We sell garden goods and want a small wind chime that people hang under a porch or from a branch.
It will be sold ready to hang, and most buyers will never touch it again.

1. Volume: 20,000 a year.
2. Hanging: it hangs from a single hook of 3 to 5 mm wire, with free air all round. The buyer needs no tools and sets nothing.
3. Size at rest: no more than 160 mm wide, and no more than 550 mm from the hook to the lowest point.
4. Mass: no more than 450 g, since many buyers will use a thin branch or a light hook.
5. Sound: a bright tinkle. We want at least six notes, no two alike, with every first note between 2 and 4 kHz. It needn't be a musical scale.
6. Wind: it should ring in a steady wind of 3.5 m/s from any direction, and fall silent by itself when the wind drops.
7. Strength: the hanger must carry five times the chime's own weight. Any piece that hangs within reach must also take a downward pull of that size, as when a child tugs at it.
8. Weather: it stays outdoors all year, in rain, sun, frost and storms. Water must not collect in it, and it must not leave rust streaks.
9. Appearance: it must hang level within 2 degrees. The colours are red-brown and blue-green, to go with the rest of our garden range, and cut ends must not show as bare patches.

## Design

**What the brief comes down to**

1. The brief pulls two ways. The sounding pieces need mass and stiffness, but whatever the wind moves must be very light. I therefore spend most of the mass on the sounding pieces and keep the moving pieces to about 30 g together.

2. The finished chime weighs 387 g, or 3.8 N. Five times that is 19 N. When someone pulls with 19 N, the top of the hanger also carries the chime itself, so it sees 23 N.

**Eight tubes in a circle**

3. Tubes beat solid rods on mass. The eight tubes have 1,400 mm of length between them. At 15.875 mm outside and 1.3 mm wall, the section is 59.5 mm², so in aluminium they weigh 59.5 × 1,400 × 0.0027 = 225 g. Solid aluminium rods of that diameter and length would weigh about 750 g, and steel tubes of the same section about 650 g. Both break the limit on their own.

4. A circle beats a row. Six such tubes in a 160 mm row leave gaps of 13 mm, with no room for a useful striker between them. A striker in front of the row would answer only to wind across it. A circle answers to wind from every side.

5. The tubes stand 45° apart on a 110 mm circle. With a 50 mm striker in the middle, the gap to each tube is 55 − 25 − 7.9 = 22 mm. If the striker heads between two tubes it travels 25.5 mm before it touches. With six tubes that worst case would be 29.5 mm.

6. Length sets the note. For a free tube f = 3.56 × c × K / L², with c = 5,050 m/s and K = 5.17 mm. Lengths of 166 to 190 mm give 3.4 down to 2.6 kHz. All eight lengths differ, and neighbouring notes are at least 2% apart.

**A long swing through an open ring**

7. The support is a wooden ring, 139 mm outside, 97 mm inside and 21 mm thick. Filling the middle would add 155 cm³, or 109 g at 0.7 g/cm³, and take the chime to nearly 500 g.

8. The open middle also lets the striker's cord run up to the top ring. Its pivot is then 179 mm above the striker's middle, and 22 mm of travel takes a swing of 7.1°. Hung from the support's underside, it would need about 10°.

9. The striker is cedar, 14 g. At 7.1° its weight pulls back with 0.137 N × tan 7.1° = 0.017 N. In the support's acacia it would weigh about 27 g and pull back nearly twice as hard. It is almost twice as wide as the 26 mm gap between tubes, which helps to keep it inside the circle.

10. The striker meets the tubes between about 30% and 43% of their length from the top. That lies between the upper still point of the first note, at 22.4%, and the middle, where the tube moves most between its two still points.

11. The sail is a 3 mm acacia teardrop, 145 × 72 mm, with about 70 cm² of face. It hangs 27 mm below the longest tube, clear of the circle. Tubes and support lean away from the striker, so with a sail of 33 cm² I estimate that a steady wind of about 3.7 m/s would be needed towards a tube, and about 4 m/s between two. The larger sail catches 2.1 times the force, but brings the weight on the centre cord from 22 g to 30 g. The cord therefore leans 2.1 × 22 / 30 = 1.54 times as far, and the wind needed falls by √1.54 = 1.24, to about 3.0 and 3.2 m/s.

**Keeping the cords from sawing through**

12. All cords are 1.5 mm braided polyester, which doesn't rust and bends in any direction. Each tube hangs on a loop through two 3.5 mm cross holes, 15.5 mm below its top. The cord bends over the rim, which is rounded to 0.2 mm, and over the holes' outer mouths, which are countersunk to 4 mm.

13. Holes at the still point would let the tube ring longer, but they would be 37 to 43 mm down, at a different place on every length. I accept the shorter ring for a short loop and one drilling position.

14. Each tube cord passes up through the support to a 4 mm knot over a 2.5 mm hole. A countersink seats the knot and drains down the hole. Below, a brass eyelet gives the cord a rounded lip to swing over. The knot carries the weight, not the eyelet.

**Keeping the ring level**

15. Two bridle cords, hitched to the top ring, make four legs. They end at staples on a rectangle of about 34 × 105 mm in the support's top face. Taut legs form a rigid pyramid.

16. The legs leave the face at 28°. Shared evenly, 23 N gives 23 / 4 / sin 28° = 12 N in each leg and lifts each staple with under 6 N. Cords knotted through holes would have to bend sharply over a wooden edge; a staple's smooth bow avoids that.

17. The top ring is an oval link of 2 mm hard stainless wire, butted and not welded. At 23 N the side opposite the joint is stressed to about 165 MPa, far below the yield of hard 301 wire. The sail ring, of 1.4 mm wire, sees about 380 MPa at 19 N, which is also well below it.

**Making the pieces at 20,000 chimes a year**

- Tubes, 160,000: sawn from one tube section, cross-drilled, countersunk, tumbled, then anodised blue-green. Colour comes last, so the cut ends take it too. The 1.3 mm wall is the thinnest that the tumbler takes at these lengths.
- Support: routed from planed board from both faces, so its rim is a shallow crown with rounded edges and all holes are square to the faces.
- Striker: turned from round stock, with the hole and knot recess on the axis.
- Sail: routed from thin board, with the grain along its length.
- All wood is sanded, stained red-brown and varnished.
- Eyelets, 160,000: cold-headed from brass wire, pierced, knurled and nickel-plated. The shape has no undercut.
- Top ring and sail ring: bent from hard stainless wire and tumbled.
- Bought: cord on the reel, cut into twelve pieces a chime, and four 1.6 × 16 mm stainless netting staples.

**Stringing order**

1. Press the eyelets into the support's underside and drive the staples into its top, until each bow just passes the cord.
2. Tie a loop to each tube, pass its cord up through the eyelet, set the drop with a gauge and knot it on top.
3. Hold the top ring over the support's middle in a jig, and tie the bridle legs.
4. Hitch on the centre cord, lower it through the support, thread on the striker and knot the cord underneath.
5. Close the sail ring through the sail and tie it to the centre cord.
6. Add the hanging cord, melt the cord ends, hang the chime and listen to each tube.

**Check against the brief**

1. Volume: to be tested in a pilot run. The twelve hand-tied cords are the slow step.
2. Hook: met. The loop is 14 mm inside, and nothing needs setting.
3. Size: the width is met, at 139 mm of the 160 allowed. The height isn't yet shown. It is drawn as 539 mm from the top of the loop to the sail's foot, but on a 3 mm hook the round loop pulls out by about 7 mm. That leaves 4 mm of the 550 for errors in tying, so the pilot run must measure it, and a shorter hanging cord would give more room.
4. Mass: met, at 387 g. Acacia of 0.8 instead of 0.7 g/cm³ would add about 18 g, which still keeps it under 450 g.
5. Notes: met by calculation, with eight between 2.6 and 3.4 kHz. They make a tinkle, not a scale, and the high holes shorten the ring.
6. Wind: to be tested. I estimate that a steady wind of about 3.0 m/s is needed towards a tube, and about 3.2 m/s between two. Gusts of about 2 m/s should ring it. Before release a sample must ring in a steady 3.5 m/s both towards a tube and between two. Gravity brings the striker back to rest.
7. Strength: to be tested. The wire rings have ample margin by calculation, but the staples' hold, the knots and the wood above the sail's hole need a pull test at 19 N, including pulls on a single tube and on the striker, whose soft cedar bears on a 4 mm knot.
8. Weather: to be tested. The countersinks drain, the tubes are open and the bare steel is stainless. The varnish, and the thin nickel on the eyelets, need outdoor exposure. So do the cords, in sun and storm: if they fray at the tubes' rims, the rims need a larger radius, and if they tangle, the drops or the cord lengths must change.
9. Appearance: the colours are met, cut ends included. Level is to be tested: the unlike tubes are out of balance by 4 g at 55 mm, which tips the support by under 1°, and errors in tying add to that.

design.py (build123d, millimetres) builds the pieces and their assembly, and ends with product, the parts list, where each made piece names the folder of its shop programs. Its other words: bodies: what moves as one, the first standing still; joins: how the copies of a body hold; joints: a tree, each at 0 in the pose drawn; holds_by: the pair that keeps a setting, or hand, or load; stops: copies that meet at the end of a range; order: each copy with the way it comes from, and how far; show: about six seconds of the product at work; stands: false if it is held, hung or bolted down; mounted: what a wall, door or bench holds; slack: loose by nature, but captive; flexes: a piece that bends as the hinge; in_place: wound, tied or threaded where it sits; yearly: how many are made in a year; spec: the ratings, loads, sizes and flows of such a product; turn: leaves its place by turning.

FILE: design.py
"""Wind chime: eight tubes under an open wooden ring, with a striker and a sail on the centre cord."""
from math import asin, degrees, sqrt

from build123d import *


WOOD = "acacia"
STRIKER_WOOD = "cedar"  # 14 g, so light that the sail draws it across to a tube's place in a breeze of 3 m/s
TUBE_METAL = "aluminium 6063-T6"
EYELET_METAL = "brass C260"
RING_METAL = "stainless spring steel 301"  # hard wire, since the rings are butted and not welded

# Tubes
TUBE_D = 15.875
TUBE_WALL = 1.3  # the thinnest that the tumbler takes at these lengths
TUBE_EDGE_R = 0.2  # tumbled, inside and out, so that no edge cuts the cord
TUBE_HOLE_D = 3.5
TUBE_HOLE_SINK_D = 4  # where the cord turns into the hole
TUBE_HOLE_DOWN = 15.5
TUBE_CIRCLE_R = 55
# Anticlockwise from the right: length, drop under the support, twist of the cross hole
TUBES = {
    "A": (173, 63, -20),
    "B": (190, 66, 0),
    "C": (180, 64, 0),
    "D": (166, 67, -35),
    "E": (171, 51, 10),
    "F": (175, 48, -35),
    "G": (168, 52, -40),
    "H": (177, 55, 0),
}
TUBE_PITCH = 360 / len(TUBES)

# Support ring
SUPPORT_Z = 428  # underside
SUPPORT_D = 139
SUPPORT_BORE = 97
SUPPORT_H = 21
SUPPORT_CROWN = 2
SUPPORT_EDGE_R = 3
SUPPORT_BORE_EDGE_R = 1
CORD_HOLE_D = 2.5
CORD_HOLE_SINK_D = 5  # the knot lies in this cone, which drains down the hole
EYELET_SEAT_D = 5
EYELET_SEAT_DEPTH = 6.5
EYELET_SEAT_POINT = 0.3 * EYELET_SEAT_D  # the drill's cone leads the cord's end into its hole

# Bridle anchors: each leg is tied to a round-wire staple in the flat top face, on the eyelets' circle
ANCHOR_ANGLE = 18  # each side of the front and the back
STAPLE_WIRE, STAPLE_L, STAPLE_SPAN, STAPLE_TIP_L = 1.6, 16, 4.8, 2  # a netting staple, driven until its bow just passes the cord
PILOT_D, PILOT_DEPTH = 1.2, 9  # so that the staple doesn't split the ring

# Eyelets
EYELET_D = 10.5
EYELET_RIM_H = 0.8
EYELET_DOME_H = 2.2
EYELET_NECK_D = 4.6
EYELET_NECK_H = 3.6
EYELET_BORE = 2.2
EYELET_LIP_R = 0.5
EYELET_SHANK_D = EYELET_SEAT_D + 0.1  # the knurl raises crests of about 5.4 that bite into the wood; drawn plain
EYELET_SHANK_L = 6
EYELET_LEAD = 0.5

# Striker
STRIKER_Z = 292  # underside
STRIKER_D = 50
STRIKER_H = 21
STRIKER_CROWN = 3
STRIKER_EDGE_R = 1.5
KNOT_RECESS_D, KNOT_RECESS_DEPTH = 5, 6  # in the underside

# Sail
SAIL_L = 145
SAIL_W = 72
SAIL_T = 3
SAIL_TIP_R = 5
SAIL_FLANK_R = 400
SAIL_EDGE_R = 1
SAIL_HOLE_D = 3.5
SAIL_HOLE_DOWN = 4.5
SAIL_TWIST = 15

# Wire rings
TOP_RING_Z = 487
TOP_RING_W, TOP_RING_H, TOP_RING_WIRE = 11, 13, 2
SAIL_RING_Z = 145.2
SAIL_RING_D, SAIL_RING_WIRE = 10.5, 1.4
SAIL_RING_SKEW = 26  # in the sail's hole
RING_GAP = 0.2  # between the wire's ends

# Braided cord; its knots are drawn as balls and its hitches as single turns
CORD_D = 1.5
KNOT_D = 4  # a figure-of-eight stopper
HITCH_D = 2.2
CORD_BEND_R = 1.1
TUBE_LOOP_PEAK = 2  # of the loop's knot, over a tube's mouth
CENTRE_LOOP_W, CENTRE_LOOP_DOWN, CENTRE_LOOP_BEND_R = 11, 15, 9  # the bow of the centre cord's loop, under the top ring
CENTRE_LOOP_L = 23  # down to its knot
BRIDLE_HITCH_ANGLE = 33  # each side of the centre cord
HANGER_L = 30
HANGER_LOOP_D = 14  # inside, for a hook of 3 to 5 mm wire
HANGER_CUT, BRIDLE_CUT, CENTRE_CUT, LOOP_CUT = 170, 260, 520, 150  # lengths off the reel, with their knots

# Motion in the wind, in degrees
TUBE_SWAY_IN, TUBE_SWAY_OUT = 10, 45  # inward to just short of the striker, outward in a storm
CORD_TWIST = 360  # each way
BREEZE_SWAY, BREEZE_TWIST, BREEZE_FLAP, BREEZE_TURN = 5, 60, 12, 3

HANGER_LOAD = 19  # newtons, five times the chime's weight

# Worked out
CORD_R = CORD_D / 2
KNOT_SEAT = sqrt(KNOT_D**2 - CORD_HOLE_D**2) / 2  # from a cord hole's mouth to the middle of its knot
KNOT_RISE = KNOT_D / sqrt(2) - CORD_HOLE_SINK_D / 2  # of a knot's middle, over the face in whose countersink it lies
SUPPORT_TOP = SUPPORT_Z + SUPPORT_H
STAPLE_R = STAPLE_SPAN / 2
ANCHORS = [Rot(0, 0, turn) * Pos(0, TUBE_CIRCLE_R) for turn in (ANCHOR_ANGLE, 180 - ANCHOR_ANGLE, 180 + ANCHOR_ANGLE, -ANCHOR_ANGLE)]
PILOTS = [(anchor * Pos(x, 0)).position for anchor in ANCHORS for x in (STAPLE_R, -STAPLE_R)]
EYELET_AT = {key: Vector(TUBE_CIRCLE_R, 0, SUPPORT_Z).rotate(Axis.Z, i * TUBE_PITCH) for i, key in enumerate(TUBES)}
TOP_RING_R = (TOP_RING_W - TOP_RING_WIRE) / 2
TOP_RING_SIDE = TOP_RING_H - TOP_RING_W
SAIL_RING_R = (SAIL_RING_D - SAIL_RING_WIRE) / 2
SAIL_RING_ARC = 360 - degrees(RING_GAP / SAIL_RING_R)
HOOK_Z = TOP_RING_Z + TOP_RING_SIDE / 2 + TOP_RING_R
PIVOT_Z = TOP_RING_Z - TOP_RING_SIDE / 2 - TOP_RING_R
SAIL_HITCH_Z = SAIL_RING_Z + SAIL_RING_R
SAIL_RING_TWIST = SAIL_TWIST + SAIL_RING_SKEW - 90
STRIKER_TRAVEL = TUBE_CIRCLE_R - (TUBE_D + STRIKER_D) / 2
STRIKE_ANGLE = round(degrees(asin(STRIKER_TRAVEL / (PIVOT_Z - STRIKER_Z - STRIKER_H / 2))), 1)
ON_FACE = (Align.CENTER, Align.CENTER, Align.MIN)
UNDER_FACE = (Align.CENTER, Align.CENTER, Align.MAX)


def barrel_section(bore, d, h, crown, edge_r):
    """Half the section of a disc with a crowned rim and rounded edges: x is the radius, y the height."""
    with BuildSketch() as section:
        with BuildLine():
            Polyline((d / 2 - crown, 0), (bore / 2, 0), (bore / 2, h), (d / 2 - crown, h))
            ThreePointArc((d / 2 - crown, 0), (d / 2, h / 2), (d / 2 - crown, h))
        make_face()
        fillet(section.vertices().sort_by(Axis.X)[-2:], edge_r)
    return section.sketch


def support_section():
    section = barrel_section(SUPPORT_BORE, SUPPORT_D, SUPPORT_H, SUPPORT_CROWN, SUPPORT_EDGE_R)
    return section.face().fillet_2d(SUPPORT_BORE_EDGE_R, section.vertices().sort_by(Axis.X)[:2])


def striker_section():
    return barrel_section(CORD_HOLE_D, STRIKER_D, STRIKER_H, STRIKER_CROWN, STRIKER_EDGE_R).face()


def make_support():
    section = support_section()
    with BuildPart() as support:
        with BuildSketch(Plane.XZ):
            add(section)
        revolve()
        with PolarLocations(TUBE_CIRCLE_R, len(TUBES)):
            Cylinder(EYELET_SEAT_D / 2, EYELET_SEAT_DEPTH, align=ON_FACE, mode=Mode.SUBTRACT)
            with Locations((0, 0, EYELET_SEAT_DEPTH)):
                Cone(EYELET_SEAT_D / 2, 0, EYELET_SEAT_POINT, align=ON_FACE, mode=Mode.SUBTRACT)
        with Locations((0, 0, SUPPORT_H)):
            with PolarLocations(TUBE_CIRCLE_R, len(TUBES)):
                CounterSinkHole(CORD_HOLE_D / 2, CORD_HOLE_SINK_D / 2, counter_sink_angle=90)
            with Locations(*PILOTS):
                Hole(PILOT_D / 2, PILOT_DEPTH)
    return support.part


def make_tube(length):
    """Hangs down from its top rim; the cross hole runs along Y."""
    with BuildPart() as tube:
        with BuildSketch():
            Circle(TUBE_D / 2)
            Circle(TUBE_D / 2 - TUBE_WALL, mode=Mode.SUBTRACT)
        extrude(amount=-length)
        fillet(tube.edges().filter_by(GeomType.CIRCLE), TUBE_EDGE_R)
        with PolarLocations(TUBE_D / 2, 2, start_angle=90), Locations(Location((0, 0, -TUBE_HOLE_DOWN), (0, 90, 0))):
            CounterSinkHole(TUBE_HOLE_D / 2, TUBE_HOLE_SINK_D / 2, TUBE_D / 2, counter_sink_angle=90)
        bore = tube.faces().sort_by(SortBy.AREA)[-2]
        fillet(bore.edges().filter_by(GeomType.BSPLINE), TUBE_EDGE_R)
    return tube.part


def eyelet_section():
    """The flange bears on y = 0, with the shank above it and the dome and neck below."""
    bore, neck, shank, rim = EYELET_BORE / 2, EYELET_NECK_D / 2, EYELET_SHANK_D / 2, EYELET_D / 2
    with BuildSketch() as section:
        with BuildLine():
            Polyline((neck, -EYELET_DOME_H), (neck, -EYELET_NECK_H), (bore, -EYELET_NECK_H), (bore, EYELET_SHANK_L),
                     (shank - EYELET_LEAD, EYELET_SHANK_L), (shank, EYELET_SHANK_L - 2 * EYELET_LEAD), (shank, 0),
                     (rim, 0), (rim, -EYELET_RIM_H))
            TangentArc((neck, -EYELET_DOME_H), (rim, -EYELET_RIM_H), tangent=(1, 0))
        make_face()
        fillet(section.vertices().group_by(Axis.Y)[0], EYELET_LIP_R)
        fillet(section.vertices().group_by(Axis.X)[-1].sort_by(Axis.Y)[0], EYELET_LIP_R)
    return section.face()


def make_eyelet():
    section = eyelet_section()
    with BuildPart() as eyelet:
        with BuildSketch(Plane.XZ):
            add(section)
        revolve()
    return eyelet.part


def make_striker():
    section = striker_section()
    with BuildPart() as striker:
        with BuildSketch(Plane.XZ):
            add(section)
        revolve()
        Cylinder(KNOT_RECESS_D / 2, KNOT_RECESS_DEPTH, align=ON_FACE, mode=Mode.SUBTRACT)
    return striker.part


def sail_tangents():
    """Where the right flank's arc runs into the round foot and the round tip."""
    foot, tip = Vector(0, SAIL_W / 2), Vector(0, SAIL_L - SAIL_TIP_R)
    to_foot, to_tip, apart = SAIL_FLANK_R - SAIL_W / 2, SAIL_FLANK_R - SAIL_TIP_R, tip.Y - foot.Y
    rise = (to_foot**2 - to_tip**2 + apart**2) / (2 * apart)
    centre = foot + Vector(-sqrt(to_foot**2 - rise**2), rise)
    return [centre + (end - centre).normalized() * SAIL_FLANK_R for end in (foot, tip)]


def make_sail():
    """Lies flat, with its grain along Y."""
    low, high = sail_tangents()
    with BuildPart() as sail:
        with BuildSketch():
            with BuildLine():
                ThreePointArc((-low.X, low.Y), (0, 0), low)
                RadiusArc(low, high, -SAIL_FLANK_R)
                ThreePointArc(high, (0, SAIL_L), (-high.X, high.Y))
                RadiusArc((-high.X, high.Y), (-low.X, low.Y), -SAIL_FLANK_R)
            make_face()
        extrude(amount=SAIL_T / 2, both=True)
        fillet(sail.edges().filter_by(Plane.XY), SAIL_EDGE_R)
        with Locations((0, SAIL_L - SAIL_HOLE_DOWN)):
            Hole(SAIL_HOLE_D / 2)
    return sail.part


def make_top_ring():
    """An oval link in the XZ plane, with its joint in the right side."""
    r, side = TOP_RING_R, TOP_RING_SIDE / 2
    with BuildPart() as ring:
        with BuildLine(Plane.XZ) as path:
            Line((r, RING_GAP / 2), (r, side))
            CenterArc((0, side), r, 0, 180)
            Line((-r, side), (-r, -side))
            CenterArc((0, -side), r, 180, 180)
            Line((r, -side), (r, -RING_GAP / 2))
        with BuildSketch(Plane.XY.offset(RING_GAP / 2)):
            with Locations((r, 0)):
                Circle(TOP_RING_WIRE / 2)
        sweep(path=path.line)
    return ring.part


def make_sail_ring():
    """A jump ring in the XZ plane, with its joint at the right."""
    with BuildPart() as ring:
        with BuildSketch():
            with Locations((SAIL_RING_R, 0)):
                Circle(SAIL_RING_WIRE / 2)
        revolve(axis=Axis.Y, revolution_arc=SAIL_RING_ARC)
    return ring.part


def make_staple():
    """Its bow stands on z = 0, in the XZ plane."""
    leg = STAPLE_L - STAPLE_R - STAPLE_WIRE / 2 - STAPLE_TIP_L
    with BuildPart() as staple:
        with BuildSketch():
            with Locations((-STAPLE_R, 0)):
                Circle(STAPLE_WIRE / 2)
        revolve(axis=Axis.Y, revolution_arc=180)
        with GridLocations(STAPLE_SPAN, 0, 2, 1):
            Cylinder(STAPLE_WIRE / 2, leg, align=UNDER_FACE)
            with Locations((0, 0, -leg)):
                Cone(0, STAPLE_WIRE / 2, STAPLE_TIP_L, align=UNDER_FACE)
    return staple.part


def strand(*points, close=False, bend_r=CORD_BEND_R):
    """A run of cord through the points."""
    path = Wire([Edge.make_line(*points)]) if len(points) == 2 else Wire(FilletPolyline(*points, radius=bend_r, close=close).edges())
    return Solid.sweep(Face(Wire.make_circle(CORD_R, Plane(path @ 0, z_dir=path % 0))), path)


def turn_round(d):
    """One turn of cord round a wire that runs along Z."""
    return Solid.make_torus(d / 2 + CORD_R, CORD_R)


def make_tube_cord(drop):
    """From the underside of the support: a stopper knot above, and below a plain loop through the tube's holes, knotted over its mouth."""
    stopper, peak = SUPPORT_H + KNOT_RISE, TUBE_LOOP_PEAK - drop
    over, under = CORD_R - drop, (TUBE_HOLE_D - CORD_D) / 2 - TUBE_HOLE_DOWN - drop
    side = TUBE_D / 2 + CORD_R
    loop = strand((0, 0, peak), (0, side, over), (0, side, under), (0, -side, under), (0, -side, over), close=True)
    fall = strand((0, 0, stopper), (0, 0, peak))
    with BuildPart() as cord:
        with Locations((0, 0, stopper)):
            Sphere(KNOT_D / 2)
        with Locations((0, 0, peak)):
            Sphere(HITCH_D / 2)
        add([fall, loop])
    return cord.part


def make_bridle_cord():
    """The right pair of legs, from the top face of the support: hitched to the top ring in the middle, tied round a staple at each end."""
    bend = Location((0, 0, PIVOT_Z + TOP_RING_R - SUPPORT_TOP), (0, -BRIDLE_HITCH_ANGLE, 0))
    hitch = bend * Location((0, 0, -TOP_RING_R), (0, 90, 0))
    knot = (bend * Pos(0, 0, -TOP_RING_R - TOP_RING_WIRE / 2 - CORD_D)).position
    bows = [anchor * Location((0, 0, STAPLE_R), (0, 90, 0)) for anchor in ANCHORS[2:]]
    ends = [bow.position + (knot - bow.position).normalized() * (STAPLE_WIRE / 2 + CORD_D) for bow in bows]
    legs = [strand(end, knot) for end in ends]
    turns = [hitch * turn_round(TOP_RING_WIRE), *[bow * turn_round(STAPLE_WIRE) for bow in bows]]
    with BuildPart() as cord:
        with Locations(knot, *ends):
            Sphere(HITCH_D / 2)
        add([*legs, *turns])
    return cord.part


def make_centre_cord():
    """From a loop that is hitched to the top ring, past the knot under the striker, to its hitch on the sail ring."""
    start, end = -TOP_RING_WIRE / 2 - CORD_D, SAIL_HITCH_Z - PIVOT_Z
    loop = [strand((0, 0, start), (x, 0, -CENTRE_LOOP_DOWN), (0, 0, -CENTRE_LOOP_L), bend_r=CENTRE_LOOP_BEND_R)
            for x in (-CENTRE_LOOP_W / 2, CENTRE_LOOP_W / 2)]
    fall = strand((0, 0, -CENTRE_LOOP_L), (0, 0, end + SAIL_RING_WIRE / 2 + CORD_R))
    hitches = [Rot(0, 90, 0) * turn_round(TOP_RING_WIRE), Pos(0, 0, end) * Rot(0, 0, SAIL_RING_TWIST) * Rot(0, 90, 0) * turn_round(SAIL_RING_WIRE)]
    with BuildPart() as cord:
        with Locations((0, 0, start), (0, 0, -CENTRE_LOOP_L)):
            Sphere(HITCH_D / 2)
        with Locations((0, 0, STRIKER_Z + KNOT_RECESS_DEPTH - KNOT_SEAT - PIVOT_Z)):
            Sphere(KNOT_D / 2)
        add([*loop, fall, *hitches])
    return cord.part


def make_hanging_cord():
    """From its hitch on the top ring up to a loop for the hook."""
    rise = strand((0, 0, TOP_RING_WIRE / 2 + CORD_R), (0, 0, HANGER_L))
    turns = [Rot(0, 90, 0) * turn_round(TOP_RING_WIRE), Location((0, 0, HANGER_L + HANGER_LOOP_D / 2 + CORD_R), (90, 0, 0)) * turn_round(HANGER_LOOP_D)]
    with BuildPart() as cord:
        with Locations((0, 0, HANGER_L - CORD_R)):
            Sphere(KNOT_D / 2)
        add([rise, *turns])
    return cord.part


def hung_tube(key):
    length, drop, twist = TUBES[key]
    return Location(EYELET_AT[key] - (0, 0, drop), (0, 0, twist)) * make_tube(length)


def hung_cord(key):
    _, drop, twist = TUBES[key]
    return Location(EYELET_AT[key], (0, 0, twist)) * make_tube_cord(drop)


if __name__ == "__main__":
    eyelet, staple, bridle = make_eyelet(), make_staple(), make_bridle_cord()
    assembly = Compound(children=[
        Pos(0, 0, HOOK_Z) * make_hanging_cord(),  # Hanging cord-1
        Pos(0, 0, TOP_RING_Z) * make_top_ring(),  # Top ring-1
        *[Location((0, 0, SUPPORT_TOP), (0, 0, side)) * bridle for side in (180, 0)],  # Bridle cord
        Pos(0, 0, SUPPORT_Z) * make_support(),  # Support ring-1
        *[Pos(0, 0, SUPPORT_TOP) * anchor * staple for anchor in ANCHORS],  # Bridle staple
        *[Pos(at) * eyelet for at in EYELET_AT.values()],  # Eyelet
        hung_tube("A"),  # Tube A-1
        hung_tube("B"),  # Tube B-1
        hung_tube("C"),  # Tube C-1
        hung_tube("D"),  # Tube D-1
        hung_tube("E"),  # Tube E-1
        hung_tube("F"),  # Tube F-1
        hung_tube("G"),  # Tube G-1
        hung_tube("H"),  # Tube H-1
        hung_cord("A"),  # Cord A-1
        hung_cord("B"),  # Cord B-1
        hung_cord("C"),  # Cord C-1
        hung_cord("D"),  # Cord D-1
        hung_cord("E"),  # Cord E-1
        hung_cord("F"),  # Cord F-1
        hung_cord("G"),  # Cord G-1
        hung_cord("H"),  # Cord H-1
        Pos(0, 0, PIVOT_Z) * make_centre_cord(),  # Centre cord-1
        Pos(0, 0, STRIKER_Z) * make_striker(),  # Striker-1
        Location((0, 0, SAIL_RING_Z), (0, 0, SAIL_RING_TWIST)) * make_sail_ring(),  # Sail ring-1
        Rot(0, 0, SAIL_TWIST) * Rot(90, 0, 0) * make_sail(),  # Sail-1
    ])


def bought_cord(length):
    return {"bought": f"braided polyester cord {CORD_D} mm, cut to {length:.0f} mm", "material": "polyester cord", "finish": "#b4b4b0 fabric"}


def gusts(order):
    """The wind carries the striker to each tube in turn; the tube is knocked outward and falls back."""
    steps, last = [], {}
    for n, key in enumerate(order):
        way = EYELET_AT[key] / TUBE_CIRCLE_R
        strike = {"swing.tilt": round(-STRIKE_ANGLE * way.X, 2), "swing.lean": round(-STRIKE_ANGLE * way.Y, 2)}
        rebound = {joint: round(0.7 * angle, 2) for joint, angle in strike.items()}
        drift = {"twist": BREEZE_TWIST * (-1) ** n, "flap": round(BREEZE_FLAP * way.Y), "spin": BREEZE_TURN * min(n + 1, len(order) - n)}
        steps += [{"move": {**strike, **drift, **last}, "seconds": 0.5}, {"move": {**rebound, f"sway {key}": BREEZE_SWAY}, "seconds": 0.25}]
        last = {f"sway {key}": 0}
    return [*steps, {"move": {"swing.tilt": 0, "swing.lean": 0, "twist": 0, "flap": 0, "spin": 0, **last}, "seconds": 0.5}]


product = {
    "name": "Wind chime",
    "yearly": 20000,
    "pieces": {
        "Support ring": {"folder": "support_ring", "material": WOOD, "finish": "#93301c mahogany"},
        "Striker": {"folder": "striker", "material": STRIKER_WOOD, "finish": "#64241c mahogany"},
        "Sail": {"folder": "sail", "material": WOOD, "finish": "#a8422a mahogany"},
        **{f"Tube {k}": {"folder": f"tube_{k.lower()}", "material": TUBE_METAL, "finish": "#2b8a91 anodised aluminium"} for k in TUBES},
        "Eyelet": {"folder": "eyelet", "material": EYELET_METAL, "finish": "nickel"},
        "Top ring": {"folder": "top_ring", "material": RING_METAL, "finish": "stainless steel"},
        "Sail ring": {"folder": "sail_ring", "material": RING_METAL, "finish": "stainless steel"},
        "Bridle staple": {"bought": f"netting staple {STAPLE_WIRE} x {STAPLE_L}, round wire, stainless", "material": "stainless steel 304", "finish": "stainless steel"},
        "Hanging cord": bought_cord(HANGER_CUT),
        "Bridle cord": bought_cord(BRIDLE_CUT),
        "Centre cord": bought_cord(CENTRE_CUT),
        **{f"Cord {k}": bought_cord(drop + LOOP_CUT) for k, (_, drop, _) in TUBES.items()},
    },
    "bodies": {
        "hook": ["Hanging cord-1"],
        "hanger": ["Top ring-1", "Bridle cord-1", "Bridle cord-2", "Support ring-1", *(f"Eyelet-{i + 1}" for i in range(len(TUBES))),
                   *(f"Bridle staple-{i + 1}" for i in range(len(ANCHORS)))],
        "striker": ["Centre cord-1", "Striker-1"],
        "sail ring": ["Sail ring-1"],
        "sail": ["Sail-1"],
        **{f"tube {k}": [f"Tube {k}-1", f"Cord {k}-1"] for k in TUBES},
    },
    "joins": [
        *[[cord, "Top ring-1", "tie"] for cord in ("Hanging cord-1", "Bridle cord-1", "Bridle cord-2")],
        *[[f"Bridle cord-{i // 2 + 1}", f"Bridle staple-{i + 1}", "tie"] for i in range(len(ANCHORS))],
        *[[f"Eyelet-{i + 1}", "Support ring-1", "press"] for i in range(len(TUBES))],
        *[[f"Cord {k}-1", f"Tube {k}-1", "tie"] for k in TUBES],
        *[[f"Cord {k}-1", "Support ring-1", "tie"] for k in TUBES],  # a stopper knot in a countersink
        ["Striker-1", "Centre cord-1", "rests"],  # threaded on the cord, it sits on the knot
        ["Centre cord-1", "Sail ring-1", "tie"],
    ],

    "joints": [
        # The whole chime turns on its hanging cord; it also sways under the hook
        {"name": "spin", "type": "hinge", "on": "hook", "moves": "hanger", "at": [0, 0, HOOK_Z + HANGER_L / 2], "axis": [0, 0, 1],
         "range": [-CORD_TWIST, CORD_TWIST], "flexes": "Hanging cord-1"},
        # Gusts on the sail swing the centre cord about its hitch until the striker meets a tube, and its weight brings it back.
        # The struck tube gives way, the cord bends under the striker, and the striker turns freely on its knot
        {"name": "swing", "type": "ball", "on": "hanger", "moves": "striker", "at": [0, 0, PIVOT_Z], "axis": [0, 0, 1], "holds_by": "load",
         "range": {"tilt": [-STRIKE_ANGLE, STRIKE_ANGLE], "lean": [-STRIKE_ANGLE, STRIKE_ANGLE], "turn": [-5, 5]}},
        {"name": "twist", "type": "hinge", "on": "striker", "moves": "sail ring", "at": [0, 0, SAIL_HITCH_Z], "axis": [0, 0, 1],
         "range": [-CORD_TWIST, CORD_TWIST], "flexes": "Centre cord-1"},
        # The sail hangs loose on its ring and tips any way; only its swing along the ring is a joint
        {"name": "flap", "type": "hinge", "on": "sail ring", "moves": "sail", "at": [0, 0, SAIL_RING_Z],
         "axis": list(Vector(0, 1).rotate(Axis.Z, SAIL_RING_TWIST)), "slack": True},
        # A tube's cord bends at the eyelet's lip; of its swings only the one along the blow is a joint
        *[{"name": f"sway {k}", "type": "hinge", "on": "hanger", "moves": f"tube {k}", "at": list(at - (0, 0, EYELET_NECK_H)),
           "axis": [at.Y / TUBE_CIRCLE_R, -at.X / TUBE_CIRCLE_R, 0], "range": [-TUBE_SWAY_IN, TUBE_SWAY_OUT], "flexes": f"Cord {k}-1"} for k, at in EYELET_AT.items()],
    ],
    "stops": [{"joint": f"swing.{way}", "at": side * STRIKE_ANGLE, "between": ["Striker-1", f"Tube {k}-1"]}
              for way, side, k in (("tilt", -1, "A"), ("lean", -1, "C"), ("tilt", 1, "E"), ("lean", 1, "G"))],
    # Tubes, top ring, striker and sail wait in a stringing jig until their cords are tied. A tube's loop is tied
    # at the bench before its cord goes up through the eyelet; here each cord is one step
    "order": [
        {"put": ["Support ring-1"]},
        {"put": [f"Eyelet-{i + 1}" for i in range(len(TUBES))], "from": [0, 0, -1], "travel": 20},
        {"put": [f"Bridle staple-{i + 1}" for i in range(len(ANCHORS))], "from": [0, 0, 1], "travel": 20},
        {"put": [f"Tube {k}-1" for k in TUBES], "from": [0, 0, -1], "travel": 20},
        {"put": [f"Cord {k}-1" for k in TUBES], "in_place": "tied"},
        {"put": ["Top ring-1"], "from": [0, 0, 1], "travel": 20},
        {"put": ["Bridle cord-1", "Bridle cord-2"], "in_place": "tied"},  # the jig holds the top ring over the middle, so that the support hangs level
        {"put": ["Striker-1"], "from": [0, 0, -1], "travel": 160},
        {"group": "sail", "steps": [{"put": ["Sail-1"]}, {"put": ["Sail ring-1"], "in_place": "opened"}]},
        {"put": ["@sail"], "from": [0, 0, -1], "travel": 20},
        {"put": ["Centre cord-1"], "in_place": "tied"},
        {"put": ["Hanging cord-1"], "in_place": "tied"},
    ],
    "show": gusts("AEHDGCFB"),
    "spec": {"size": [SUPPORT_D, SUPPORT_D, None], "grams": 387,
             "loads": [{"on": copy, "newtons": HANGER_LOAD, "way": [0, 0, -1]} for copy in ("Support ring-1", "Tube B-1", "Sail-1")]},
    "stands": False,
    "mounted": ["Hanging cord-1"],
}
